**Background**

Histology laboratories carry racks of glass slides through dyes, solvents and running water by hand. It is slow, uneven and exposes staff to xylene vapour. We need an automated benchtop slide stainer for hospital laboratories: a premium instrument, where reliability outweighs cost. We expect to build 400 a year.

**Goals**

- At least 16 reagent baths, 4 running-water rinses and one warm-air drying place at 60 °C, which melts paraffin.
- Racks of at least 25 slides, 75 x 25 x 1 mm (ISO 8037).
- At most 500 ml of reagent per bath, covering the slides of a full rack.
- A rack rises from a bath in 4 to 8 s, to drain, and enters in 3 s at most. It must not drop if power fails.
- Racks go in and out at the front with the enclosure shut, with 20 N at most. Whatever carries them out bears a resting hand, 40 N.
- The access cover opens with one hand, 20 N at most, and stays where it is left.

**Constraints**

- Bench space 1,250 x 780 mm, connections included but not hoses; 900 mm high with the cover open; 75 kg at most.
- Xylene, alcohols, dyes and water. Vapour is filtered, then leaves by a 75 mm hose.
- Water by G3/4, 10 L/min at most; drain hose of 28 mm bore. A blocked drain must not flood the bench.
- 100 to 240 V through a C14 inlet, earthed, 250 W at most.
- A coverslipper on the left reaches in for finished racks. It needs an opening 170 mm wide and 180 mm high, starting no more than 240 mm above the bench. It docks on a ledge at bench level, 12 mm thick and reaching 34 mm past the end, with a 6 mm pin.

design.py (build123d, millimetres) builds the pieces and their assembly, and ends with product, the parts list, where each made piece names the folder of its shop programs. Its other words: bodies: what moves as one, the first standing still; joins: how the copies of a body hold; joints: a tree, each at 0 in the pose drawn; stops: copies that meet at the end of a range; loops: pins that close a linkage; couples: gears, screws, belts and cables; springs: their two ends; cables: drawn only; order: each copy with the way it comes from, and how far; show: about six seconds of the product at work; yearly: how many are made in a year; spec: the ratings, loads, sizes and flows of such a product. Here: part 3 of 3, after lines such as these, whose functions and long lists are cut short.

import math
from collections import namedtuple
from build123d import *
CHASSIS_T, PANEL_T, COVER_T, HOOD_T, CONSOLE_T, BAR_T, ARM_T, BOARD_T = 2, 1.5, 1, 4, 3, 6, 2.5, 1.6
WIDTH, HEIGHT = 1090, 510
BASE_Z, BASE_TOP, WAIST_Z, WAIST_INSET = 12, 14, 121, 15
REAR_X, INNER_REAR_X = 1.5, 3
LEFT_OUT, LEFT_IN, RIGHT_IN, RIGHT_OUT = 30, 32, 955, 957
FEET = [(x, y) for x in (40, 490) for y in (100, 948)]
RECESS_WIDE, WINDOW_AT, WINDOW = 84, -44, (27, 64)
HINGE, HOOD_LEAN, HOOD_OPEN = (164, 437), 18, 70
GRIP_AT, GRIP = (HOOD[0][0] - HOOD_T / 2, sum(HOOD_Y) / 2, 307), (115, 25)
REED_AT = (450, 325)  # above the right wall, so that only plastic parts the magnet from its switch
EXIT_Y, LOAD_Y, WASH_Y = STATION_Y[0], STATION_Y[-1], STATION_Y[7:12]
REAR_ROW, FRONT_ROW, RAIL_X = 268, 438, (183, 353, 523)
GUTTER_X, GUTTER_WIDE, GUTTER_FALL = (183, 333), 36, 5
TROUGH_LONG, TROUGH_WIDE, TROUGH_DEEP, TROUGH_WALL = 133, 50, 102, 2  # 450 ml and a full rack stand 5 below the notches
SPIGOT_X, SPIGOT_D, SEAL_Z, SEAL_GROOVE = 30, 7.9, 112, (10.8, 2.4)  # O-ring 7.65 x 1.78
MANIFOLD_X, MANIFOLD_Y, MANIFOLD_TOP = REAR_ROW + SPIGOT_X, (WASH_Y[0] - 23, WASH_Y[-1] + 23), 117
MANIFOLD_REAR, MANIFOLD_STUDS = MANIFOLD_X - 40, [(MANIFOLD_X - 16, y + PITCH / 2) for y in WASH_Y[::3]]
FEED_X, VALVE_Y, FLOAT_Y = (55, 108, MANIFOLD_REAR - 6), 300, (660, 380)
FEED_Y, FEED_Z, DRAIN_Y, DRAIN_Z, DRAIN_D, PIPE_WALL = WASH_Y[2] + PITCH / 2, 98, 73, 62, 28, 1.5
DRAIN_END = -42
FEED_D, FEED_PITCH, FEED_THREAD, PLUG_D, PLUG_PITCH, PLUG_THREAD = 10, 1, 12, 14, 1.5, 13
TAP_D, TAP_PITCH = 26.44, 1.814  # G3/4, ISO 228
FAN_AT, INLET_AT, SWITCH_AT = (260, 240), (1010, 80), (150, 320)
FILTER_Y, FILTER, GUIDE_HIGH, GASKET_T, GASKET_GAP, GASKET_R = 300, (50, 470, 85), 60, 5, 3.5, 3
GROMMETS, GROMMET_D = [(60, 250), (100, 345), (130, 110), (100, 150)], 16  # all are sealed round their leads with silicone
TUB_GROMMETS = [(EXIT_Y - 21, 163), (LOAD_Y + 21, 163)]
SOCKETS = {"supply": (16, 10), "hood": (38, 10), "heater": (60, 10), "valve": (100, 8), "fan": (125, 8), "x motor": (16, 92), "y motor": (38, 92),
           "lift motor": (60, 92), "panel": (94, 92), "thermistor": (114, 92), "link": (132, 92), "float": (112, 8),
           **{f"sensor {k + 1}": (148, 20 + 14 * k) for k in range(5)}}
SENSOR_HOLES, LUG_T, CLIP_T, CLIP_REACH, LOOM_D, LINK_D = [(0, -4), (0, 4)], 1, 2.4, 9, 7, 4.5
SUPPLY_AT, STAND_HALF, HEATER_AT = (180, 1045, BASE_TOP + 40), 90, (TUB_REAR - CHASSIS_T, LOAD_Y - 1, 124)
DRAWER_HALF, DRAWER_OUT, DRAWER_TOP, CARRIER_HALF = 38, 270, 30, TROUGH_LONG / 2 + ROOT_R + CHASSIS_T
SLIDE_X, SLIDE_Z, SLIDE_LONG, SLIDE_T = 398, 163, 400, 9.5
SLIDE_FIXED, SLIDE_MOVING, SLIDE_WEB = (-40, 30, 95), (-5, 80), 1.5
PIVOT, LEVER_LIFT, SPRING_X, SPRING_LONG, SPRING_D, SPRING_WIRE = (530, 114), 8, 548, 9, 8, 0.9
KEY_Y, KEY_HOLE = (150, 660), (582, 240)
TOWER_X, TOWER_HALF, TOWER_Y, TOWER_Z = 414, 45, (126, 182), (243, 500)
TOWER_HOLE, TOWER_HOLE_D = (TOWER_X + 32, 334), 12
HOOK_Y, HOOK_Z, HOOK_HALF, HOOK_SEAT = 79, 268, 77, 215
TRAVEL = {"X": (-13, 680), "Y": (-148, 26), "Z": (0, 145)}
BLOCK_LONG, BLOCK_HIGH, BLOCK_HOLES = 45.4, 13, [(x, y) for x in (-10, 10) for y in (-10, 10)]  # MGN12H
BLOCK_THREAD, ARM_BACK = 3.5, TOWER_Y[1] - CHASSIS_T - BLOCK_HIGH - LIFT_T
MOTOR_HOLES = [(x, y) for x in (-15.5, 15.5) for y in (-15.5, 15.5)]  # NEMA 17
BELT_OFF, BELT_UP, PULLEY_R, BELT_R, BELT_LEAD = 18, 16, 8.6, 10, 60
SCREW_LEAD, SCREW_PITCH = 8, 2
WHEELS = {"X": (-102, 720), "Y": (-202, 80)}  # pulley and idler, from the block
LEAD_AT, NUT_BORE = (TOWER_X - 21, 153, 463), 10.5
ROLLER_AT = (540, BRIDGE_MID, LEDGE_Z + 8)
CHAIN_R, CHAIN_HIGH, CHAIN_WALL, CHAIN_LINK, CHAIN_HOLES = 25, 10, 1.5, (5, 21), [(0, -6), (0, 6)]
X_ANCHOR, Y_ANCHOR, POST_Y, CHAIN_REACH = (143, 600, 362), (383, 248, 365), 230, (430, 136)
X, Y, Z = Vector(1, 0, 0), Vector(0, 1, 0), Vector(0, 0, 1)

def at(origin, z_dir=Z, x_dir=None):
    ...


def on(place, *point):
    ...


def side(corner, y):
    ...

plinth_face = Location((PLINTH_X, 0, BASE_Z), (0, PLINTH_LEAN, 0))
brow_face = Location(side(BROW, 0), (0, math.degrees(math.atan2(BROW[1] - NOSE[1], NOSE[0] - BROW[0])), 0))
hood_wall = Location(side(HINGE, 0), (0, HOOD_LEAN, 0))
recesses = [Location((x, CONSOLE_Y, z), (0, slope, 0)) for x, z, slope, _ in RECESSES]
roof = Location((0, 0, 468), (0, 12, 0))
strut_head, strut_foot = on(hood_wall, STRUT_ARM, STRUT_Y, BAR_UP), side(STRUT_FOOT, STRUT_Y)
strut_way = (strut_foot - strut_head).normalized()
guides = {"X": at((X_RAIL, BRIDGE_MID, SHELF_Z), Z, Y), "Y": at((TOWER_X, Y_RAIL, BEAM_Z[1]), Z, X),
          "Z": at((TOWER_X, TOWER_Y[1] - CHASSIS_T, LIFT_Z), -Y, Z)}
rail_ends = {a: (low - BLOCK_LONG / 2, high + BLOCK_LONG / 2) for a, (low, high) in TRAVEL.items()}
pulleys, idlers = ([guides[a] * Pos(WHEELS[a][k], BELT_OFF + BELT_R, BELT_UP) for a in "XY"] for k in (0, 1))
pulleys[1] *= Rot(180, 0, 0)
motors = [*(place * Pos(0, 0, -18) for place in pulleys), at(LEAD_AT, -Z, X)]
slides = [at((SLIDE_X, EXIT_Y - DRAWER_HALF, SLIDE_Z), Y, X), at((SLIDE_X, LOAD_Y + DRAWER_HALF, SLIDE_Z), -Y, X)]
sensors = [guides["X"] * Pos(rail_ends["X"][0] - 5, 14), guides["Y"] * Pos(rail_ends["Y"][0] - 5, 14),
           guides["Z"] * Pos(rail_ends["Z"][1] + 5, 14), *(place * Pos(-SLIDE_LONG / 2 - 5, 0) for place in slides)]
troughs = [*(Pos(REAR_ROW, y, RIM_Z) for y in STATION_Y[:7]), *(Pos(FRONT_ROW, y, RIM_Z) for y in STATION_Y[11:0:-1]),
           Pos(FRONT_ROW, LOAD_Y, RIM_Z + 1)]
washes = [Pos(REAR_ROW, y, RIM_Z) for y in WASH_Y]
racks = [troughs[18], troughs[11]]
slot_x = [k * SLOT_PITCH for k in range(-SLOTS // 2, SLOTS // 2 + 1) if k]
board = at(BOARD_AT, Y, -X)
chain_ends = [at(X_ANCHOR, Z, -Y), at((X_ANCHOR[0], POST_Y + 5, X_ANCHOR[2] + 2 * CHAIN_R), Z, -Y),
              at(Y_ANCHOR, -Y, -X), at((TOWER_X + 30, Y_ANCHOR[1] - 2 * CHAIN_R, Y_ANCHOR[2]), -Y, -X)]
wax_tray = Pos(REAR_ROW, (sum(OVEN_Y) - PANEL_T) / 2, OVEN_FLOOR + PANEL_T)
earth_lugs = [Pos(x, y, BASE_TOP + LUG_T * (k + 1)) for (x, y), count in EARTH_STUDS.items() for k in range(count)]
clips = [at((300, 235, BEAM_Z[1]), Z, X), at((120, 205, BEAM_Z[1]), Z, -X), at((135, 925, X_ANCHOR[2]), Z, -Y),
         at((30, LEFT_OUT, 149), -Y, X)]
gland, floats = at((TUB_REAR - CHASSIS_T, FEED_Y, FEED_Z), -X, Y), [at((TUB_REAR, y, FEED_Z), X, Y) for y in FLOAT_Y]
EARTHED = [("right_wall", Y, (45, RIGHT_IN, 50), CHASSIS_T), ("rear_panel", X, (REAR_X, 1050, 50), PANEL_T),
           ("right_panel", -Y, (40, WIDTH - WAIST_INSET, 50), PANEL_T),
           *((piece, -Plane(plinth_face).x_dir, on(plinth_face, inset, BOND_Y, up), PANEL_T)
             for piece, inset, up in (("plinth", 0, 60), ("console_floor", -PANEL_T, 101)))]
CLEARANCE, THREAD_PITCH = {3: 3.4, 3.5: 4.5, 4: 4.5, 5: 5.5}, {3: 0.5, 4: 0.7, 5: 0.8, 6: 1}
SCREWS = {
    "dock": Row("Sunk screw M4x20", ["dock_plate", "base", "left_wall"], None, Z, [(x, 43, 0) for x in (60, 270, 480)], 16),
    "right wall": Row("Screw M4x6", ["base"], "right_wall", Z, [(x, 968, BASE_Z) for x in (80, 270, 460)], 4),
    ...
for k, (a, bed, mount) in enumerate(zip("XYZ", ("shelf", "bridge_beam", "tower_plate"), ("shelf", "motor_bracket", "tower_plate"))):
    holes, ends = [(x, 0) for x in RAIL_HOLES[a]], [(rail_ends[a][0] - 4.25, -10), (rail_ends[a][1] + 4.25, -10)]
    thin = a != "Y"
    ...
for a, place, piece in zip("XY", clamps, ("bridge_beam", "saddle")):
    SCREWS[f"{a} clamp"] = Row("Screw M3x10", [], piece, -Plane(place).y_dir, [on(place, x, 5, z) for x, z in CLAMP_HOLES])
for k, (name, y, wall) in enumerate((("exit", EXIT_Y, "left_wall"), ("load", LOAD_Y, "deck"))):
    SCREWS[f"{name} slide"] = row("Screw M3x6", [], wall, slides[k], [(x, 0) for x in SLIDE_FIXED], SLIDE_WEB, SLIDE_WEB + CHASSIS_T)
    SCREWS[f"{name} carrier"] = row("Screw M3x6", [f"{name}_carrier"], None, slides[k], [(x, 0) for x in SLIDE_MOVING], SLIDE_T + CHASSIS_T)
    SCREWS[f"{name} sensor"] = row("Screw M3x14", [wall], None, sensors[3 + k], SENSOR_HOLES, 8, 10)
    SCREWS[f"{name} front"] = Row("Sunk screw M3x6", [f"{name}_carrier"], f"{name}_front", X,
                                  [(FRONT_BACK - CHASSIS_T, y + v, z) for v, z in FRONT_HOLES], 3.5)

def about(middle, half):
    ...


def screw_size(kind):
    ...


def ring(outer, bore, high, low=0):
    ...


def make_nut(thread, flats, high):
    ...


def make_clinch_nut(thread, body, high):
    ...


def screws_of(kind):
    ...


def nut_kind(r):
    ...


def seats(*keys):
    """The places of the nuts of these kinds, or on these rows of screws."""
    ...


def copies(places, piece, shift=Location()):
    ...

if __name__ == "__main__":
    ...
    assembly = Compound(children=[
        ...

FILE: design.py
        *copies([Pos(x, y, BASE_TOP) for x, y in FEET], make_clinch_nut(6, 11, 4)),  # Foot nut
        *copies(seats("Clinch nut M3"), make_clinch_nut(3, 6.3, 1.5)),  # Clinch nut M3
        *copies(seats("Clinch nut M4"), make_clinch_nut(4, 7.9, 2)),  # Clinch nut M4
        *copies([*seats("console"), *(Pos(*c, MANIFOLD_TOP + 0.8) for c in MANIFOLD_STUDS)], ring(9, 4.3, 0.8), Pos(0, 0, -0.8)),  # Washer
        *copies(seats("Nut M3"), make_nut(3, 5.5, 2.4)),  # Nut M3
        *copies(seats("Nut M4"), make_nut(4, 7, 3.2)),  # Nut M4
        *copies(seats("Nut M5"), make_nut(5, 8, 4.7)),  # Nut M5
        *screws_of("Screw M3x6"),  # Screw M3x6
        *screws_of("Screw M3x8"),  # Screw M3x8
        *screws_of("Screw M3x10"),  # Screw M3x10
        *screws_of("Screw M4x6"),  # Screw M4x6
        *screws_of("Screw M4x8"),  # Screw M4x8
        *screws_of("Screw M4x10"),  # Screw M4x10
        *screws_of("Screw M4x12"),  # Screw M4x12
        *screws_of("Screw M4x20"),  # Screw M4x20
        *screws_of("Screw M4x25"),  # Screw M4x25
        *screws_of("Screw M4x30"),  # Screw M4x30
        *screws_of("Screw M4x35"),  # Screw M4x35
        *screws_of("Screw M5x16"),  # Screw M5x16
        *screws_of("Cap screw M3x8"),  # Cap screw M3x8
        *screws_of("Cap screw M3x10"),  # Cap screw M3x10
        *screws_of("Screw M3x14"),  # Screw M3x14
        *screws_of("Cap screw M3x16"),  # Cap screw M3x16
        *screws_of("Cap screw M3x18"),  # Cap screw M3x18
        *screws_of("Cap screw M3x30"),  # Cap screw M3x30
        *screws_of("Cap screw M5x8"),  # Cap screw M5x8
        *screws_of("Cap screw M6x25"),  # Cap screw M6x25
        *screws_of("Sunk screw M3x6"),  # Sunk screw M3x6
        *screws_of("Sunk screw M4x20"),  # Sunk screw M4x20
        *screws_of("Tapping screw 3.5x13"),  # Tapping screw 3.5x13
    ])


def each(piece, *numbers):
    """Copies 1 to n, or first to last."""
    return [f"{piece}-{k}" for k in range((1, *numbers)[-2], numbers[-1] + 1)]


def numbered(kind_of, keys):
    names, count = [], {}
    for key, r in SCREWS.items():
        if kind := kind_of(r):
            first = count.get(kind, 0)
            count[kind] = first + len(r.spots)
            names += each(kind, first + 1, count[kind]) * (key in keys)
    return names


def screws(*keys):
    return numbered(lambda r: r.kind, keys)


def nuts(*keys):
    return numbered(nut_kind, keys)


def hardware(*keys):
    return screws(*keys) + nuts(*keys)


def put(names, way=Z, travel=60, *keys, **how):
    """One step of assembly, then the rows of screws that fasten it."""
    step = {"put": [names] if isinstance(names, str) else names, **(how or {"from": way, "travel": travel})}
    return [step, *fasten(*keys)]


def fasten(*keys):
    steps = []
    for key in keys:
        r = SCREWS[key]
        steps += put(screws(key), -r.way, screw_size(r.kind)[1] + 5) + put(nuts(key), r.way, 10) * bool(r.grip and not r.into)
    return steps


def group(name, *steps):
    return [{"group": name, "steps": sum(steps, [])}]


def clinched(name, *more):
    """A sheet with its clinch nuts pressed in, as a group of that name."""
    keys = [key for key, r in SCREWS.items() if r.grip and r.into == name.replace(" ", "_")]
    return group(name, put(f"{name.capitalize()}-1"), *[put(nuts(key), SCREWS[key].way, 8) for key in keys], *more)


def made(material, finish, *names):
    return {name: {"folder": name.lower().replace(" ", "_"), "material": material, "finish": finish} for name in names}


def unit(what, finish, grams, *names, **more):
    return {name: {"bought": what, "finish": finish, "grams": grams, **more} for name in names}


def threads(d, spots, start, end, male=False, pitch=None, place=Location()):
    return [{"male": male, "d": d, "pitch": pitch or THREAD_PITCH[d], "from": on(place, x, y, start), "to": on(place, x, y, end)} for x, y in spots]


def wire(d, finish, *points, bend=15):
    """A cable through points of the frame, or (body, point) pairs."""
    ends = [(p[0], Vector(p[1])) if isinstance(p, tuple) and len(p) == 2 else ("frame", Vector(p)) for p in points]
    through = []
    for (first, a), (second, b) in zip(ends, ends[1:]):
        way, inset = (b - a).normalized(), min(bend, 0.4 * (b - a).length)
        through += [[first, a + way * inset, way], [second, b - way * inset, way]]
    through[0][1], through[-1][1] = ends[0][1], ends[-1][1]
    return {"d": d, "finish": finish, "through": through}


def harness(socket, hole, *points, d=3.5):
    """A sheathed lead with all its cores, from a socket of the board through a grommet of the right wall."""
    passage = [] if hole is None else [side(GROMMETS[hole], RIGHT_IN + y) for y in (25, 1, -20)]
    return wire(d, "grey rubber", on(board, *SOCKETS[socket], BOARD_T), on(board, *SOCKETS[socket], 30), *passage, *points)


def clipped(k, d):
    return [on(clips[k], x, CLIP_REACH, (d + CLIP_T) / 2 + 0.3) for x in (-16, 0, 16)]


def chained(k, fixed, moving, past=-12):
    """The way through a cable chain, from its fixed end round the bend to its moving end."""
    first, last = chain_ends[2 * k:2 * k + 2]
    return [*[(fixed, on(first, x, 0, CHAIN_HIGH / 2 + up)) for x, up in ((past, 0), (CHAIN_REACH[k], 0), (CHAIN_REACH[k], 2 * CHAIN_R))],
            (moving, on(last, past, 0, CHAIN_HIGH / 2))]


def joint(name, kind, parent, body, point, axis, span=None, **more):
    return {"name": name, "type": kind, "on": parent, "moves": body, "at": point, "axis": axis, **({"range": span} if span else {}), **more}


WHITE, STAINLESS, BRIGHT = "#e2e3e5 paint", "stainless steel 304", "stainless steel"
STEPPER = "stepper motor NEMA 17 x 34, 24 V 5 W, 0.28 Nm"
STANDARDS = {"Screw": "ISO7380", "Cap": "ISO4762", "Sunk": "ISO10642", "Tapping": "TAPPING"}
hood_normal, pad_normal = Plane(hood_wall).x_dir, Plane(recesses[0]).z_dir
BELT_TURN, SCREW_TURN, AXIS = 360 / BELT_LEAD, 360 / SCREW_LEAD, [(0, 0)]
raised, opened = {"lift motor": TRAVEL["Z"][1] * SCREW_TURN}, {"hood": HOOD_OPEN}
parked = {**raised, "x motor": TRAVEL["X"][1] * BELT_TURN}
TAKEN_OUT = {"comes_out": True, "holds_by": "hand"}
pulled = {"load lever": LEVER_LIFT, "load drawer": DRAWER_OUT}
DRAWERS = (("exit", 1, EXIT_Y, Y), ("load", 2, LOAD_Y, -Y))
rack_y = racks[1].position.Y - HOOK_Y

pieces = {
    **made(STAINLESS, BRIGHT, "Left wall", "Right wall", "Tub", "Divider", "Shelf", "Hinge beam", "Station rail", "Front rail", "Deck",
           "Drain pipe", "Hood bar", "Hood bracket", "Pivot bush", "Bridge cover", "Bridge strip", "Motor bracket", "Tower plate", "Tower cover",
           "Hook arm", "Hook", "Rack frame", "Rack comb", "Wax tray", "Filter cover", "Blank cover", "Exit carrier", "Load carrier",
           "Latch spring", "Gutter", "Gutter end", "Gutter outlet", "Chain post", "Chain anchor", "Chain driver", "Rack ear", "Rack handle",
           "Oven duct", "Wax tray end", "Filter guide", "Strut boss"),
    **made(STAINLESS, "polished stainless steel", "Upper trim", "Lower trim", "Sill trim"),
    **made(STAINLESS, "black paint", "Oven well"),
    **made("stainless spring steel 301", BRIGHT, "Bail"),
    **made("steel DC01", WHITE, "Fascia", "Drawer front", "Drawer web", "Rear panel", "Console floor"),
    **made("aluminium 5052-H32", "aluminium", "Supply stand"),
    **made("foam", "black rubber", "Filter gasket"),
    **made("aluminium 5052-H32", WHITE, "Base", "Left panel", "Right panel", "Top cover"),
    **made("steel DC01", "black paint", "Plinth"),
    **made("aluminium 6061-T6", "black paint", "Dock plate", "End block", "Saddle"),
    **made("aluminium 6061-T6", "anodised aluminium", "Bridge beam", "Lift block", "Belt clamp"),
    **made("aluminium 6063-T6", WHITE, "Latch lever"),
    **made("acetal (POM)", "#e2e3e5 plastic", "Cheek cap", "Cheek nose"),
    **made("ABS V0", WHITE, "Console"),
    **made("acrylic", "clear", "Hood", "Hood left end", "Hood right end"),
    **made("acetal (POM)", "black plastic", "Leg"),
    **made("acetal (POM)", "white plastic", "Manifold"),
    **made("acetal (POM)", "#efece2 plastic", "Trough", "Lid"),
    **made("PP", "#e3c419 plastic", "Wash vessel"),
    **made("FR4", "green plastic", "Controller board"),
    "Exit trough": {"folder": "trough", "material": "acetal (POM)", "finish": "black plastic"},
    **{r.kind: {"bought": f"{STANDARDS[r.kind.split()[0]]} {r.kind.split()[-1]}", "finish": BRIGHT} for r in SCREWS.values()},
    **{name: {"bought": what, "finish": BRIGHT} for name, what in (
        ("Set screw", "ISO4026 M3x5"), ("Standoff", "STANDOFF M3x10"), ("Idler nut", "ISO4032 M5"), ("Washer", "ISO7089 M4"),
        ("Manifold nut", "ISO4032 M4"), ("Earth stud", "STUD M4x12"), ("Earth nut", "ISO10511 M4"),
        ("Foot nut", "CLINCH M6"), *[(f"Nut M{d}", f"ISO4032 M{d}") for d in (3, 4, 5)],
        *[(f"Clinch nut M{d}", f"CLINCH M{d}") for d in (3, 4)])},  # clinch parts of the hardened grade, for stainless sheet
    **unit("centre-grooved pin ISO 8742 4 x 50, stainless", BRIGHT, 5, "Latch pin"),  # its ridges grip the drilled hole
    **unit("cable gland M16x1.5 for 5 to 10, IP68, stainless with FKM seals", BRIGHT, 25, "Gland"),
    **unit("gland lock nut M16x1.5, stainless", BRIGHT, 3, "Gland nut"),
    **unit("cable clamp, P-clip 7", "black plastic", 1, "Loom clip"), **unit("cable clamp, P-clip 4.5", "black plastic", 1, "Cord clamp"),
    "O-ring": {"bought": "ORING 7.65x1.78", "material": "rubber FKM"},
    "Buffer": {"bought": "FOOT 10x3", "finish": "clear"},
    **unit("weld stud ISO 13918 M4 x 40, stainless", BRIGHT, 4, "Weld stud", material=STAINLESS),
    **unit("polyurethane tube 10 x 7, for push-in fittings", "#3a6fb0 plastic", 23, "Feed hose", material="TPU"),
    **unit("push-in fitting M10x1 for tube 10, stainless with FKM seals", BRIGHT, 25, "Feed fitting"),
    **unit("side-mounted float switch M16x1.5, stainless with FKM seal, 0.5 A reed contact that opens on rising", BRIGHT, 50, "Float switch"),
    **unit("exhaust hose flange 75, for an 80 fan", "black plastic", 18, "Exhaust flange"),
    **unit("cable chain 7 x 16, R25: end link with strain relief", "black plastic", 3, "Chain end"),
    "Run switch": {"bought": "SWITCH rocker"},
    **unit("microscope slide 75 x 25 x 1", "clear", 4.7, "Glass slide", material="glass", prop=True),
    **unit(f"telescopic ball slide 27 x 9.5 x {SLIDE_LONG}, stainless, {DRAWER_OUT} travel", BRIGHT, 160, "Slide channel", "Slide runner"),
    **unit("track roller 5 x 16, stainless", BRIGHT, 2.4, "Roller hub", "Roller"),
    **{f"{a} {part}": {"bought": f"linear guide MGN12H, stainless, rail {high - low:.0f} long", "finish": BRIGHT, "grams": grams}
       for a, (low, high) in rail_ends.items() for part, grams in (("rail", round(0.65 * (high - low))), ("block", 54))},
    **unit(STEPPER, "black paint", 215, "Motor"), **unit(STEPPER, BRIGHT, 7, "Motor shaft"),
    **unit(STEPPER + ", with lead screw Tr8x8 (P2)", "black paint", 215, "Lift motor"),
    **unit(STEPPER + ", with lead screw Tr8x8 (P2)", BRIGHT, 75, "Lead screw"),
    **unit("flanged lead nut Tr8x8 (P2)", "brass", 12, "Lead nut", material="brass"),
    **unit("toothed pulley GT2, 30 teeth, bore 5", "aluminium", 10, "Pulley"),
    **unit("toothed idler GT2, 30 teeth, on ball bearings and an M5 stud", "aluminium", 8, "Idler", "Idler stud"),
    **unit("toothed belt GT2 x 6, 1704 long", "black rubber", 15, "X belt", material="rubber"),
    **unit("toothed belt GT2 x 6, 624 long", "black rubber", 6, "Y belt", material="rubber"),
    **unit("reflective proximity sensor 24 V 0.2 W, NPN, range 3 mm, IP67", "black plastic", 5, "Sensor"),
    **unit("continuous hinge 46 x 900, stainless", BRIGHT, 290, "Fixed leaf", "Moving leaf"),
    **unit("gas spring 6/15 with eyes, 120 N, stroke 60, with a friction brake of 40 N", "black paint", 45, "Gas strut", "Strut rod"),
    **unit("solenoid valve 24 V 6 W with coil diode, normally closed, G3/4 inlet with strainer and 8 L/min limiter, push-fit outlet 10", "grey plastic", 120, "Water valve"),
    **unit("screw plug DIN 906 M14x1.5, stainless", BRIGHT, 10, "Gallery plug"),
    **unit("push-in grommet 10 x 16 x 2, FKM", "black rubber", 2, "Grommet", material="rubber FKM"),
    **unit("push-in grommet 6 x 12 x 2, FKM", "black rubber", 1.5, "Tower grommet", material="rubber FKM"),
    **unit("hose union G3/4 x 13, with washer", "brass", 45, "Hose union", material="brass"),
    **unit("fan 80 x 25, 24 V 7 W, 170 Pa, brushless", "black plastic", 110, "Fan"),
    **unit("activated carbon filter 470 x 85 x 50, framed, with pull tabs", "dark grey plastic", 750, "Carbon filter"),
    **unit("PTC fan heater 24 V 100 W with thermistor, thermostat and thermal fuse", "black plastic", 220, "Fan heater"),
    **unit("enclosed power supply 100-240 V to 24 V 200 W", "aluminium", 660, "Power supply"),
    **unit("mains inlet C14, snap-in, with two-pole switch and fuses 5 x 20", "black plastic", 45, "Mains inlet"),
    **unit("levelling foot 36, M6 x 20", "black plastic", 20, "Foot"),
    **unit("toothed earth ring terminal M4", "tin", 0.4, "Earth lug"),
    **unit("membrane keypad, 8 keys and 4 LEDs, self-adhesive", "#c9d1d6 plastic", 15, "Keypad"),
    **unit("LCD module 4 x 20, 5 V 0.5 W, I2C, with key scanner", "#4f6b2a plastic", 45, "Display"),
    **unit("membrane key with LED, self-adhesive", "#c9d1d6 plastic", 2, "Drawer key"),
    **unit("reed switch with magnet, range 15 mm, self-adhesive", "white plastic", 4, "Hood magnet", "Hood switch"),
    **unit("D-sub 9 plug on the link cable", "#b5b0a6 plastic", 25, "Link plug"),
}
pieces["Bail"]["flexible"] = True
for name, listed in {
    **dict.fromkeys(("X block", "Y block", "Z block"), threads(3, BLOCK_HOLES, BLOCK_HIGH, BLOCK_HIGH - BLOCK_THREAD)),
    **dict.fromkeys(("Motor", "Lift motor"), threads(3, MOTOR_HOLES, 0, -4.5)),
    "Lead screw": threads(8, AXIS, 3, 205, True, SCREW_PITCH), "Lead nut": threads(8, AXIS, -3.5, 11.5, pitch=SCREW_PITCH),
    "Pulley": threads(3, AXIS, 8, 2.5, place=at((0, 0, -8), X)), "Idler stud": threads(5, AXIS, -BELT_UP, -BELT_UP - 8, True),
    "Weld stud": threads(4, AXIS, 2, 40, True), "Slide runner": threads(3, [(x, 0) for x in SLIDE_MOVING], SLIDE_T, 3.5),
    "Water valve": threads(4, [(-22.5, 0), (22.5, 0)], INNER_REAR_X, 8, place=Plane.YZ.location)
    + threads(TAP_D, AXIS, -4, -18, True, TAP_PITCH, Plane.YZ.location),
    "Hose union": threads(TAP_D, AXIS, -10, 0, pitch=TAP_PITCH),
    "Gland": threads(GROMMET_D, AXIS, 0, -8, True, 1.5), "Gland nut": threads(GROMMET_D, AXIS, 0, 3, pitch=1.5),
    "Power supply": threads(4, [(-75, 0), (75, 0)], 0, 6),
    "Foot": threads(6, AXIS, BASE_Z, 32, True), "Gallery plug": threads(PLUG_D, AXIS, 0, 10, True, PLUG_PITCH),
    "Feed fitting": threads(FEED_D, AXIS, 0, -10, True, FEED_PITCH), "Float switch": threads(GROMMET_D, AXIS, 0, -12, True, 1.5),
    "Manifold": threads(FEED_D, [(FEED_Y, FEED_Z)], MANIFOLD_REAR, MANIFOLD_REAR + FEED_THREAD, False, FEED_PITCH, Plane.YZ.location),
}.items():
    pieces[name]["threads"] = listed

bodies = {
    "frame": ["Base-1"],
    "hood": ["Hood-1", "Hood left end-1", "Hood right end-1", "Hood magnet-1", "Hood bar-1", "Hood bracket-1", "Moving leaf-1", "Pivot bush-2",
             *hardware("hood", "strut head")],
    "strut": ["Gas strut-1"], "strut rod": ["Strut rod-1"],
    "bridge": ["Bridge beam-1", "X block-1", "Belt clamp-1", "Bridge cover-1", "Bridge strip-1", "Leg-1", "End block-1", "Motor bracket-1", "Motor-2",
               "Y rail-1", "Y belt-1", "Idler stud-2", "Sensor-2", "Roller hub-1", *each("Loom clip", 2),
               "Chain post-1", "Chain anchor-1", *each("Chain end", 2, 3),
               *hardware("beam", "X clamp", "bridge clip", "bridge cover", "cover end", "bridge strip", "leg", "end block", "roller", "motor bracket",
                         "Y motor", "Y rail", "Y stops", "Y sensor", "anchor clip", "chain post", "chain anchor", "chain end 2", "chain end 3")],
    "roller": ["Roller-1"],
    "tower": ["Tower plate-1", "Tower cover-1", "Saddle-1", "Y block-1", "Belt clamp-2", "Z rail-1", "Lift motor-1", "Sensor-3", "Tower grommet-1",
              "Chain driver-1", "Chain end-4",
              *hardware("saddle", "tower", "tower cover", "Y clamp", "Z motor", "Z rail", "Z stops", "Z sensor", "chain driver", "chain end 4")],
    "hook": ["Hook-1", "Hook arm-1", "Lift block-1", "Z block-1", "Lead nut-1", *screws("lift block", "lead nut", "hook")],
    "lead screw": ["Lead screw-1"],
    "rack": ["Rack frame-2", *each("Rack comb", 3, 4), *each("Rack ear", 3, 4), "Rack handle-2"],
    "new rack": ["Rack frame-1", *each("Rack comb", 2), *each("Rack ear", 2), "Rack handle-1", *each("Glass slide", 2, 6)],
    "slide": ["Glass slide-1"], "first trough": ["Trough-1", "Bail-1"], "wax tray": ["Wax tray-1", *each("Wax tray end", 2)],
    "lid": ["Lid-7"], "trough": ["Trough-14", "Bail-14"], "wash vessel": ["Wash vessel-1", "Bail-21", "Lid-5"],
}
joints = [
    joint("hood", "hinge", "frame", "hood", side(HINGE, 500), -Y, (0, HOOD_OPEN), holds_by=["Gas strut-1", "Strut rod-1"]),
    joint("strut swing", "hinge", "hood", "strut", strut_head, Y, (-5, 80)),
    joint("strut stroke", "slide", "strut", "strut rod", strut_head + strut_way * 100, strut_way, (-5, 50)),
    # The arm travels raised; lowered, it only steps 10 along x to take or leave a rack
    joint("x", "slide", "frame", "bridge", guides["X"].position, Y, TRAVEL["X"], after=raised),
    joint("y", "slide", "bridge", "tower", guides["Y"].position, X, TRAVEL["Y"], after=raised),
    joint("lift", "slide", "tower", "hook", guides["Z"].position, Z, TRAVEL["Z"]),
    joint("lift motor", "hinge", "tower", "lead screw", LEAD_AT, -Z, [v * SCREW_TURN for v in TRAVEL["Z"]]),
    joint("roller", "hinge", "bridge", "roller", ROLLER_AT, X),
    joint("rack", "slide", "frame", "rack", racks[1].position, Z, (0, 140), **TAKEN_OUT),
    joint("new rack", "slide", "load drawer", "new rack", racks[0].position, Z, (0, 100), **TAKEN_OUT, after=pulled),
    joint("slide", "slide", "new rack", "slide", on(racks[0], slot_x[2], 0, -50), Z, (0, 90), comes_out=True, lifts_off=True,
          after={**pulled, "new rack": 100}),
    joint("lid", "slide", "frame", "lid", washes[2].position, Z, (0, 60), loose=True, after=opened),
    joint("trough", "slide", "frame", "trough", troughs[13].position, Z, (0, 115), **TAKEN_OUT, after=opened),
    joint("first trough", "slide", "frame", "first trough", troughs[0].position, Z, (0, 115), **TAKEN_OUT, after={**parked, **opened}),
    joint("wax tray", "slide", "frame", "wax tray", wax_tray.position, Z, (0, 140), **TAKEN_OUT, after=opened),
    joint("wash vessel", "slide", "frame", "wash vessel", on(washes[0], SPIGOT_X, 0, -110), Z, (0, 130), **TAKEN_OUT, after=opened),
]
couples = [{"follows": "lift", "drive": "lift motor", "ratio": SCREW_LEAD / 360, "starts": SCREW_LEAD // SCREW_PITCH,
            "between": ["Lead nut-1", "Lead screw-1"]},
           {"follows": "roller", "drive": "x", "between": ["Roller-1", "Tub-1"], "friction": True}]
stops = [{"joint": name, "at": end, "between": [f"{a} block-1", screw]}
         for a, name in zip("XYZ", ("x", "y", "lift")) for end, screw in zip(TRAVEL[a], screws(f"{a} stops"))]
stops += [{"joint": "hood", "at": 0, "between": ["Hood-1", "Buffer-1"]}]  # open, it ends with the stroke of the gas spring
springs = [{"copy": "Gas strut-1", "from": ["hood", strut_head], "to": ["frame", strut_foot]}]
inlet, terminal, plus = Vector(REAR_X + 30, *INLET_AT), Vector(SUPPLY_AT) - X * 107.5, on(board, *SOCKETS["supply"], BOARD_T)
switch = side(SWITCH_AT, WIDTH - 17)
bonds = [terminal + Z * 80, *(Vector(spot) + way * (t + LUG_T) - (Z - way * way.Z) * 4.8 for _, way, spot, t in EARTHED)]
earth, *tags = (on(lug * Rot(0, 0, 90 * k), 4.8, 0, 0) for k, lug in enumerate(earth_lugs))
# The arm's leads cross to the hinge beam beyond the end of the chain post's travel, and are clipped there
to_bridge = [(112, 941, 368), *clipped(2, LOOM_D), *chained(0, "frame", "bridge"),
             *[("bridge", p) for p in ((130, 256, 417), (108, 252, 400), (95, 196, 326), *clipped(1, LOOM_D)[::-1], (160, 196, 335))]]
to_tower = [*to_bridge, *[("bridge", p) for p in ((195, 196, 323), (195, 244, 323), *clipped(0, LOOM_D), (408, 243, 325), (408, 243, 358))],
            *chained(1, "bridge", "tower"), ("tower", (TOWER_X + 50, 193, 350)),
            *[("tower", side(TOWER_HOLE, y)) for y in (193, 181, 165)], ("tower", (TOWER_X + 26, 156, 445))]

cables = [
    *[wire(CHAIN_HIGH, "black plastic", *chained(k, *ends, CHAIN_LINK[1])) for k, ends in enumerate((("frame", "bridge"), ("bridge", "tower")))],
    wire(2.5, "brown rubber", inlet + Z * 15, terminal + Z * 100), wire(2.5, "blue rubber", inlet, terminal + Z * 90),
    wire(2.5, "green rubber", inlet - Z * 15, earth + Z * 25, earth),
    *[wire(2.5, "green rubber", tag, tag + Z * 25, bond) for tag, bond in zip(tags, bonds)],
    wire(2.5, "red rubber", terminal + Z * 40, (58, 1062, 110), (58, 1062, 200), switch - Z * 3),
    wire(2.5, "red rubber", switch + Z * 3, plus + (0, 35, -25), plus + (0, 8, -25), plus),
    wire(2.5, "black rubber", terminal + Z * 55, (62, 1034, 105), (80, 1015, 95), plus + (-5, 8, -25), plus - X * 5),
    *[harness(name, 2, Vector(HEATER_AT) + (-35, 30, z), d=d) for name, d, z in (("heater", 5, -14), ("thermistor", 2.5, 14))],
    harness("float", 2, (130, 800, 90), (130, FLOAT_Y[0] + 30, 90), *(on(floats[0], 0, 0, z) for z in (-30, -12))),
    # The second float switch breaks the valve's own lead
    wire(3.5, "grey rubber", (36, VALVE_Y + 15, FEED_Z + 28), (120, FLOAT_Y[1] - 30, FEED_Z + 28),
         *(on(floats[1], 0, 0, z) for z in (-30, -12))),
    harness("valve", 3, (36, VALVE_Y + 15, FEED_Z + 38)), harness("fan", 0, (15, FAN_AT[0] + 40, FAN_AT[1] + 30)),
    harness("x motor", 0, (60, 200, 262), on(motors[0], 21, 0, -27)),
    harness("sensor 1", 1, (76, 948, 296), (42, 948, 293), (42, 928, 293), (20, 900, 293), *(on(sensors[0], 0, y, 2) for y in (26, 8)), d=2.5),
    harness("y motor", 1, *to_bridge, ("bridge", on(motors[1], -21, 0, -27))),
    harness("sensor 2", 1, *to_bridge, ("bridge", (225, 197, 323)), ("bridge", on(sensors[1], -4, -6, 4)), d=2.5),
    harness("lift motor", 1, *to_tower, ("tower", (TOWER_X + 22, 153, 470)), ("tower", on(motors[2], 21, 0, -27))),
    harness("sensor 3", 1, *to_tower, ("tower", on(sensors[2], 0, -32, 16)), ("tower", on(sensors[2], 0, -8, 7)), d=2.5),
    harness("sensor 4", 3, (120, 70, SLIDE_Z), *((x, *TUB_GROMMETS[0]) for x in (155, 180)), on(sensors[3], -4, 0, 4), d=2.5),
    harness("sensor 5", 2, (130, 800, SLIDE_Z), *((x, *TUB_GROMMETS[1]) for x in (155, 180)), on(sensors[4], -4, 0, 4), d=2.5),
    harness("panel", None, on(recesses[0], WINDOW_AT, 0, -13)),
    harness("hood", None, side(REED_AT, RIGHT_OUT + CONSOLE_T + 3) - Z * 4, d=2.5),
    *[wire(2, "grey rubber", on(brow_face, 32, y, 0), (580, y + 15, 255), (580, 900, 255), *(side(KEY_HOLE, v) for v in about(RIGHT_IN, 20)),
           on(recesses[0], WINDOW_AT + 15, 0, -13)) for y in KEY_Y],
    harness("link", 3, side(GROMMETS[3], 50), side(GROMMETS[3], 12), *clipped(3, LINK_D)[::-1], (10, 14, 158), (8, -4, 157),
            (20, -14, 153), (36, -12, 160), (30, -8, 190), (-10, -4, 228),
            (-13, 20, 302), (-10, 50, 440), (-8, 56, 478), on(roof, 45, 72, 4), on(roof, 83, 75, 7.5), d=LINK_D),
]
for k, (a, parent, carriage) in enumerate((("x", "frame", "bridge"), ("y", "bridge", "tower")), 1):
    bodies |= {f"{a} pulley": [f"Pulley-{k}", f"Motor shaft-{k}", f"Set screw-{k}"], f"{a} idler": [f"Idler-{k}"]}
    joints += [joint(f"{a} motor", "hinge", parent, f"{a} pulley", pulleys[k - 1].position, Z,
                     [v * BELT_TURN for v in TRAVEL[a.upper()]], after=raised),
               joint(f"{a} idler", "hinge", parent, f"{a} idler", idlers[k - 1].position, Z)]
    couples += [{"follows": a, "drive": f"{a} motor", "ratio": 1 / BELT_TURN, "cable": True},
                {"follows": f"{a} idler", "drive": f"{a} motor", "between": [f"Idler-{k}", f"Pulley-{k}"], "belt": f"{a.upper()} belt-1"}]
    cord = [on(guides[a.upper()], x, BELT_OFF + 0.7, BELT_UP) for x in (WHEELS[a.upper()][0], WHEELS[a.upper()][0] + 9, 0)]
    cables += [wire(1, "black rubber", (f"{a} pulley", pulleys[k - 1].position), (parent, cord[0]), (parent, cord[1]),
                    (carriage, cord[2]))]
for name, k, y, _ in DRAWERS:
    drawer, lever = f"{name} drawer", f"{name} lever"
    bodies |= {drawer: [f"{name.title()} carrier-1", f"Drawer front-{k}", f"Slide runner-{k}", f"Latch spring-{k}", f"Bail-{21 - k}",
                        f"Drawer web-{k}", ("Exit trough-1", "Trough-19")[k - 1], *hardware(f"{name} carrier", f"{name} front")],
               lever: [f"Latch lever-{k}", f"Latch pin-{k}"]}
    joints += [joint(drawer, "slide", "frame", drawer, slides[k - 1].position, X, (0, DRAWER_OUT), after={lever: LEVER_LIFT, **raised}),
               joint(lever, "hinge", drawer, lever, side(PIVOT, y), -Y, (0, LEVER_LIFT))]
    stops += [{"joint": lever, "at": end, "between": [f"Latch lever-{k}", f"Drawer front-{k}"]} for end in (0, LEVER_LIFT)]
    springs += [{"copy": f"Latch spring-{k}", "from": [drawer, (SPRING_X, y, WAIST_Z)], "to": [lever, (SPRING_X, y, WAIST_Z - SPRING_LONG)]}]

vessels = [*each("Trough", 19), "Exit trough-1", *each("Wash vessel", 5)]
gutter_ends = ["Gutter outlet-1", "Gutter end-1"]
sheets = {"exit_front": "Drawer front-1", "load_front": "Drawer front-2"}
joins = [
    # TIG seams
    *[[piece, wall_, "weld"] for piece in ("Tub-1", "Shelf-1", "Hinge beam-1") for wall_ in ("Left wall-1", "Right wall-1")],
    *[[piece, "Tub-1", "weld"] for piece in ("Divider-1", "Shelf-1", "Front rail-1", "Station rail-1", "Oven duct-1", "Gutter-1", *gutter_ends)],
    *[[piece, "Gutter-1", "weld"] for piece in gutter_ends], ["Drain pipe-1", "Gutter outlet-1", "weld"], ["Strut boss-1", "Left wall-1", "weld"],
    *[[f"Drawer web-{k}", f"Drawer front-{k}", "weld"] for k in (1, 2)], ["Hood bracket-1", "Hood bar-1", "weld"],
    *[[rail, piece, "weld"] for rail in each("Station rail", 2) for piece in ("Left wall-1", "Divider-1")],
    *[[guide, piece, "weld"] for guide in each("Filter guide", 2) for piece in ("Shelf-1", "Tub-1")],
    *[[end, "Wax tray-1", "weld"] for end in each("Wax tray end", 2)],
    *[[f"Rack handle-{k}", piece, "weld"] for k in (1, 2) for piece in (f"Rack frame-{k}", f"Rack comb-{2 * k - 1}")],
    # spot and stud welds
    ["Hook-1", "Hook arm-1", "weld"], *[[stud, "Tub-1", "weld"] for stud in each("Weld stud", 2)],
    *[[f"Rack {piece}-{k}", f"Rack frame-{(k + 1) // 2}", "weld"] for piece in ("comb", "ear") for k in range(1, 5)],
    # solvent cement on the hood, silicone under the trims, tape on the panel parts, buffers and gasket
    ["Filter gasket-1", "Carbon filter-1", "glue"], *[[buffer, "Fascia-1", "glue"] for buffer in each("Buffer", 2)],
    *[[f"Hood {hand} end-1", "Hood-1", "glue"] for hand in ("left", "right")], ["Hood magnet-1", "Hood right end-1", "glue"],
    *[[piece, "Left panel-1", "glue"] for piece in ("Upper trim-1", "Lower trim-1", "Sill trim-1")],
    *[[piece, "Console-1", "glue"] for piece in ("Keypad-1", "Display-1", "Hood switch-1")], *[[key, "Fascia-1", "glue"] for key in each("Drawer key", 2)],
    *[[nut, sheets.get(r.into, f"{r.into.replace('_', ' ').capitalize()}-1"), "press"] for key, r in SCREWS.items() if r.into for nut in nuts(key)],
    *[[part, "Base-1", "press"] for part in each("Foot nut", 4) + each("Earth stud", 3)],
    *[[post, "Right wall-1", "press"] for post in each("Standoff", 6)],
    *[[f"Latch pin-{k}", f"Latch lever-{k}", "press"] for k in (1, 2)],
    ["Mains inlet-1", "Rear panel-1", "snap"], ["Run switch-1", "Right panel-1", "snap"], ["Tower grommet-1", "Tower plate-1", "snap"],
    *[[f"Grommet-{k}", panel, "snap"] for k, panel in enumerate([*["Right wall-1"] * 4, "Left wall-1", "Tub-1", "Tub-1"], 1)],
    ["Gland-1", "Feed hose-1", "press"],  # the gland's cap squeezes its seal onto the hose
    *[[f"Bail-{k}", name, "snap"] for k, name in enumerate(vessels, 1)],  # sprung in, and free to swing up
    *[[name, rail, "rests"] for k, name in enumerate(vessels) if k not in (0, 13, 18, 19, 20)
      for rail in ("Station rail-2", "Front rail-1" if 7 <= k < 18 else "Station rail-1")],
    *[[f"Lid-{k}", name, "rests"] for k, name in enumerate([*vessels[7:11], *vessels[20:]], 1) if k != 7],
    *[[glass, "Rack frame-1", "rests"] for glass in each("Glass slide", 2, 6)],
    ["Trough-19", "Load carrier-1", "rests"], ["Exit trough-1", "Exit carrier-1", "rests"],
    ["Carbon filter-1", "Tub-1", "rests"], ["Filter cover-1", "Tub-1", "rests"], ["Filter cover-1", "Shelf-1", "rests"],
    ["Link plug-1", "Top cover-1", "rests"],
]


def guide_steps(a, k):
    bed = Plane(guides[a])
    bolts = [{**step, "aside": {f"{a} block-1": bed.x_dir * 70}} if a == "Z" else step for step in fasten(f"{a} rail")]
    return put([f"{a} rail-1", f"{a} block-1"], bed.z_dir, 20) + bolts + put(f"Sensor-{k}", bed.z_dir, 20, f"{a} sensor", f"{a} stops")


def motor_steps(a, k):
    out = Plane(motors[k - 1])
    return (put([f"Motor-{k}", f"Motor shaft-{k}"], -out.z_dir, 30, f"{a} motor") + put(f"Pulley-{k}", out.z_dir, 25)
            + put(f"Set screw-{k}", out.x_dir, 10))


def slide_steps(name, k, inward):
    return put([f"Slide channel-{k}", f"Slide runner-{k}"], X, 450) + put(screws(f"{name} slide"), path=[inward * 18, X * 12, Z * 350])


def chain_bracket(name, k):
    return clinched(name, put(f"Chain end-{k}", Plane(chain_ends[k - 1]).z_dir, 20, f"chain end {k}"))


def drawer_steps(name, k, inward):
    return (group(f"{name} drawer", put(f"Drawer front-{k}"), put(nuts(f"{name} front"), X, 8), put(f"Drawer web-{k}", path=[Z * 45, Y * 60]),
                  put(f"Latch spring-{k}", -Z), put(f"Latch lever-{k}", -Z), put(f"Latch pin-{k}", Y),
                  put(f"{name.title()} carrier-1", -X, 60, f"{name} front"))
            + put(f"@{name} drawer", path=[(0.8, 0, 3.6), X * 280]) + put(screws(f"{name} carrier"), path=[inward * 12, Z * 350]))


def earth_steps(k):
    piece, way, *_ = EARTHED[k - 1]
    return put(f"Earth lug-{k}", way, 10, f"earth {piece}")


# Screws on the arm, the drives and the gas spring take threadlocker. Threaded parts go in straight
order = sum([
    *[clinched(name) for name in ("tub", "divider", "shelf", "hinge beam", "fascia")], clinched("console floor", earth_steps(5)),
    clinched("left wall", put("Strut boss-1", -Y, 20)), clinched("right wall", put(each("Standoff", 6), Y, 20)),
    group("gutter", put("Gutter outlet-1"), put("Drain pipe-1", -X), put("Gutter-1", X), put("Gutter end-1", X)),
    put("@tub"), put("@gutter", -Z), put([*each("Weld stud", 2), "Oven duct-1"], Z, 220), put("@divider", Z, 220),
    put([*each("Station rail", 2), "Front rail-1"], Z, 120), put("@left wall", -Y), put("@shelf", path=[Y * 5, Z * 300]),
    put(each("Filter guide", 2), Z, 300), put("@hinge beam", path=[Y * 5, Z * 150]), put("@right wall", Y),
    put(each("Grommet", 4), Y, 20), put("Grommet-5", -Y, 20), put(each("Grommet", 6, 7), -X, 20),
    put("Gland-1", -X, 200), put(["Gland nut-1", *each("Float switch", 2)], path=[X * 40, Z * 400]), put(each("Gland nut", 2, 3), -X, 200), earth_steps(1),
    put("Chain end-1", -X, 160, "chain end 1"), put("Loom clip-3", -X, 160, "beam clip"), put("Cord clamp-1", -Y, 20, "link clip"),
    group("manifold", put("Manifold-1"), put("Gallery plug-1", -Y), put("Gallery plug-2", Y), put("Feed fitting-1", -X), put(each("O-ring", 5))),
    put("@manifold", Z, 400), put(each("Washer", 5, 6), Z, 400), put(each("Manifold nut", 2), Z, 400), put("Feed hose-1", -X, 320),
    clinched("supply stand", put("Power supply-1", Z, 60, "supply")),
    clinched("base", put(each("Foot nut", 4)), put(each("Foot", 4) + each("Earth stud", 3), -Z), *[put(lug) for lug in each("Earth lug", 6, 12)],
             put(each("Earth nut", 3)), put("@supply stand", Z, 60, "stand")),
    put("@base", -Z, 150, "right wall"), put("Dock plate-1", -Z, 60, "dock pin"), put(screws("dock"), -Z),
    put(nuts("dock"), path=[Z * 30, X * -500]), put("Controller board-1", Y, 40, "board"),
    put("Oven well-1", Z, 400, "oven"), put("Fan heater-1", -X, 220, "heater"),
    group("wax tray", put("Wax tray-1"), put(each("Wax tray end", 2))), put("@wax tray", Z, 400),
    clinched("deck", put("Sensor-5", -Y, 20, "load sensor")), put("@deck", Z, 340, "deck front"),
    put(screws("deck rear"), path=[X * -10, Z * -20, X * -180]), put("Sensor-4", Y, 20, "exit sensor"),
    *[slide_steps(name, k, inward) for name, k, _, inward in DRAWERS],
    guide_steps("X", 1), motor_steps("X", 1), put(["Idler stud-1", "Idler-1"]), put("Idler nut-1", -Z, 12), put("X belt-1", in_place="wound"),
    group("filter", put("Carbon filter-1"), put("Filter gasket-1", -X)), put("@filter", path=[Z * (GUIDE_HIGH + 2), X * 90, Z * 250]),
    put(["Filter cover-1", "Blank cover-1"], path=[Z * 45, X * 110, Z * 250]), fasten("blank cover"),
    put("Cheek cap-1", -Y, 40, "cap"), put("Cheek nose-1", -Y), put(screws("nose"), path=[Y * 18, X * 100]),
    group("console", put("Console-1"), put("Hood switch-1", path=[Y * 5, -pad_normal * 200]), put("Display-1", -pad_normal, 200), put("Keypad-1", pad_normal)),
    put("@console", Y, 150), put(each("Washer", 4), Y, 15, "console"),
    clinched("rear panel", put("Exhaust flange-1", -X), put("Fan-1", X, 40, "fan"), put("Water valve-1", X, 40, "valve"),
             put("Mains inlet-1", -X), earth_steps(2)),
    put("@rear panel", -X, 120, "rear base", "rear tub", "rear shelf"), put("Hose union-1", -X),
    group("right panel", put("Right panel-1"), put("Run switch-1", Y), earth_steps(3)),
    put("Left panel-1", -Y, 60, "left panel", "left rear"), put("@right panel", Y, 60, "right panel", "right rear"),
    put(["Upper trim-1", "Lower trim-1", "Sill trim-1"], -Y),
    group("plinth", put("Plinth-1"), earth_steps(4), put("@console floor", Plane(plinth_face).z_dir, 60, "console floor")),
    put("@plinth", X, 150, "plinth base"), put("@fascia", path=[Plane(plinth_face).z_dir * 22, X * 100]), fasten("fascia", "plinth fascia"),
    put(each("Drawer key", 2) + each("Buffer", 2), Z, 30), *[drawer_steps(name, k, inward) for name, k, _, inward in DRAWERS],
    *[group(name, put(name), put(f"Bail-{k}")) + put(f"@{name}", Z, 400) for k, name in enumerate(vessels, 1)],
    *[chain_bracket(f"chain {name}", k) for k, name in enumerate(("post", "anchor", "driver"), 2)],
    group("y motor", put("Motor bracket-1"), motor_steps("Y", 2)),
    group("leg", put("Leg-1"), put("End block-1", -X, 30, "end block"), put(["Roller hub-1", "Roller-1"], -X, 30, "roller")),
    group("bridge", put("Bridge beam-1"), guide_steps("Y", 2), put("@y motor", Z, 60, "motor bracket"), put(["Idler stud-2", "Idler-2"]),
          put("@chain anchor", Z, 60, "chain anchor"), put("Loom clip-1", Z, 60, "anchor clip"),
          put("Y belt-1", in_place="wound"), put("Bridge strip-1", -Y, 30, "bridge strip"), put("@leg", X, 60, "leg")),
    put("@bridge", path=[Z * 38, X * 130, Z * 250]), fasten("beam"), put("Belt clamp-1", Z, 220), put(screws("X clamp"), path=[X * -12, Z * 220]),
    put("Loom clip-2", Z, 200, "bridge clip"), put("@chain post", path=[Z * 5, X * -35, Z * 200]), fasten("chain post"),
    group("hook", put("Hook-1"), put("Hook arm-1")),
    group("lift", put("Lift block-1"), put("Lead nut-1", -Z, 30, "lead nut")),
    clinched("tower plate", put("Tower grommet-1", -Y, 20), put("Saddle-1", Y, 30, "tower"), guide_steps("Z", 3),
             put("@lift", -Y, 60, "lift block"), put(["Lift motor-1", "Lead screw-1"], Z, 250, "Z motor"),
             put("@hook", -Y, 60, "hook"), put("Tower cover-1", Z, 270, "tower cover")),
    put("@tower plate", path=[Z * 3, Y * -8, Z * 310]), put(screws("saddle"), path=[Z * 25, Y * 15, Z * 200]),
    put("Belt clamp-2", Z, 200, "Y clamp"), put("@chain driver", path=[Z * 5, Y * 10, Z * 200]), fasten("chain driver"),
    put("Bridge cover-1", path=[Z * 18, Y * 2, Z * 32, Y * 100, Z * 200]), fasten("bridge cover", "cover end"),
    put("Top cover-1", Z, 100, "roof", "roof rear"), put("Link plug-1"), put(["Fixed leaf-1", "Moving leaf-1"], Z, 100, "hinge"),
    put("Pivot bush-1", Z, 270), put(["Gas strut-1", "Strut rod-1"], path=[Y * 15, Z * 270]), put(screws("strut foot"), path=[Y * 30, Z * 270]),
    put("Pivot bush-2", path=[Y * 15, Z * 90]),
    *[group(f"rack {k}", put(f"Rack frame-{k}"), put(each("Rack ear", 2 * k - 1, 2 * k)), put(each("Rack comb", 2 * k - 1, 2 * k), Y),
            put(f"Rack handle-{k}", Z, 100)) + put(f"@rack {k}", Z, 400) for k in (1, 2)],
    put(each("Glass slide", 6), Z, 400), put(each("Lid", 9), Z, 300),
    group("hood bar", put("Hood bar-1"), put("Hood bracket-1", -Y)),
    group("hood", put("Hood-1"), put("Hood left end-1", -Y), put("Hood right end-1", Y), put("Hood magnet-1", -Y), put("@hood bar", path=[hood_normal * 10, Z * -200])),
    put("@hood", path=[(10, 0, 8), (8, 0, 25), Z * 250]), put(screws("hood"), -hood_normal, 35),
    put(nuts("hood"), path=[hood_normal * 60, Y * -WIDTH]), put(screws("strut head"), -Y, 90),
], [])


def arm(x=None, y=None, lift=None):
    turns = {"x motor": (x, BELT_TURN), "y motor": (y, BELT_TURN), "lift motor": (lift, SCREW_TURN)}
    return {name: mm * turn for name, (mm, turn) in turns.items() if mm is not None}


def act(name, moved, grip, point, by, *curve, source="worked"):
    return {"act": name, "joint": moved, "from": curve[0][0], "to": curve[-1][0], "grip": grip, "at": point, "hold": "Base-1",
            "by": by, "curve": curve, "source": source}


slide_drag = ["grease", "ball cage of the slide"], (0, 5), (10, 3), (DRAWER_OUT, 3)
acts = [
    act("open the hood", "hood", "Hood-1", Vector(GRIP_AT) + Z * GRIP[1] / 2, ["Gas strut-1"], (0, 3.8), (25, 5), (50, 3.7), (HOOD_OPEN, 0.9)),
    act("seat a wash vessel", "wash vessel", "Wash vessel-1", on(washes[0], 0, TROUGH_WIDE / 2 - 1, 0), [["Wash vessel-1", "O-ring-1"]],
        (130, -1.1), (5, -1.1), (3, 2), (0, 1.5)),
    act("lift", "trough", "Bail-14", on(troughs[13], 0, -27.5, 5.5), [], (0, 1.2), (115, 1.2)),
    act("take off a lid", "lid", "Lid-7", on(washes[2], 0, 0, 2), [], (0, 0.2), (60, 0.2)),
    act("raise the drawer lever", "load lever", "Latch lever-2", (598, LOAD_Y, 98), ["Latch spring-2"], (0, 3.9), (LEVER_LIFT, 6.9)),
    act("drawer", "load drawer", "Latch lever-2", (596, LOAD_Y, 101), *slide_drag, source="estimated"),
    act("thin pick", "slide", "Glass slide-1", on(racks[0], slot_x[2], 0, -17), [], (90, -0.05), (0, -0.05)),
    act("load a rack", "new rack", "Rack handle-1", on(racks[0], 0, 0, 3), [], (100, -1.3), (0, -1.3)),
    act("raise the exit lever", "exit lever", "Latch lever-1", (598, EXIT_Y, 98), ["Latch spring-1"], (0, 3.9), (LEVER_LIFT, 6.9)),
    act("drawer", "exit drawer", "Latch lever-1", (596, EXIT_Y, 101), *slide_drag, source="estimated"),
]

product = {
    "name": "Benchtop slide stainer", "yearly": 400, "pieces": pieces, "bodies": bodies, "joins": joins, "joints": joints,
    "stops": stops, "couples": couples, "springs": springs, "cables": cables, "order": order,
    "loops": [{"between": ["strut rod", "frame"], "at": strut_foot, "axis": Y}],
    "show": [{"move": move, "seconds": seconds} for move, seconds in (
        (raised, 0.6), (arm(rack_y + 10, FRONT_ROW - TOWER_X), 0.9), (arm(lift=0), 0.5), (arm(rack_y), 0.2), (arm(lift=6), 0.1),
        ({**arm(lift=126), "rack": 120}, 0.9), ({**arm(lift=6), "rack": 0}, 0.7), (arm(lift=0), 0.1), (arm(rack_y + 10), 0.2), (raised, 0.5),
        ({**arm(TRAVEL["X"][1], REAR_ROW - TOWER_X), "load lever": LEVER_LIFT}, 0.7), ({"load drawer": DRAWER_OUT, **opened}, 1.1))],
    "spec": {
        "size": [665, 1129, HEIGHT], "grams": 65000, "volts": 230, "watts": 200, "ip": 20,
        "hot": {"Fan heater-1": 65},  # the air that it gives; the element inside is hotter
        "mates": [["Rack comb-1", "slide slot"], ["Water valve-1", "G3/4"]],
        "wetted": ["Trough-1", "Wash vessel-1", "Rack frame-1", "Rack comb-1"], "meets": ["water", "ethanol", "xylene"], "range_c": [15, 65],
        "flows": [{"of": "water", "bar": 0.5, "in": (-15, VALVE_Y, FEED_Z), "out": on(washes[2], SPIGOT_X, 0, -TROUGH_DEEP), "bore": 4},
                  {"of": "water", "bar": 0, "in": (GUTTER_X[0] - 3, DRAIN_Y, DRAIN_Z), "out": (DRAIN_END + 4, DRAIN_Y, DRAIN_Z), "bore": 22}],
        "work": [{"drive": "lift motor", "by": "motor", "out": "lift", "travel": TRAVEL["Z"][1], "newtons": 5, "rated": 280},
                 *[{"drive": f"{a} motor", "by": "motor", "out": a, "travel": high - low, "newtons": 10, "rated": 280}
                   for a, (low, high) in zip("xy", TRAVEL.values())]],
        "loads": [{"on": "Hook-1", "newtons": 3, "way": -Z}],
        "acts": acts,
    },
}
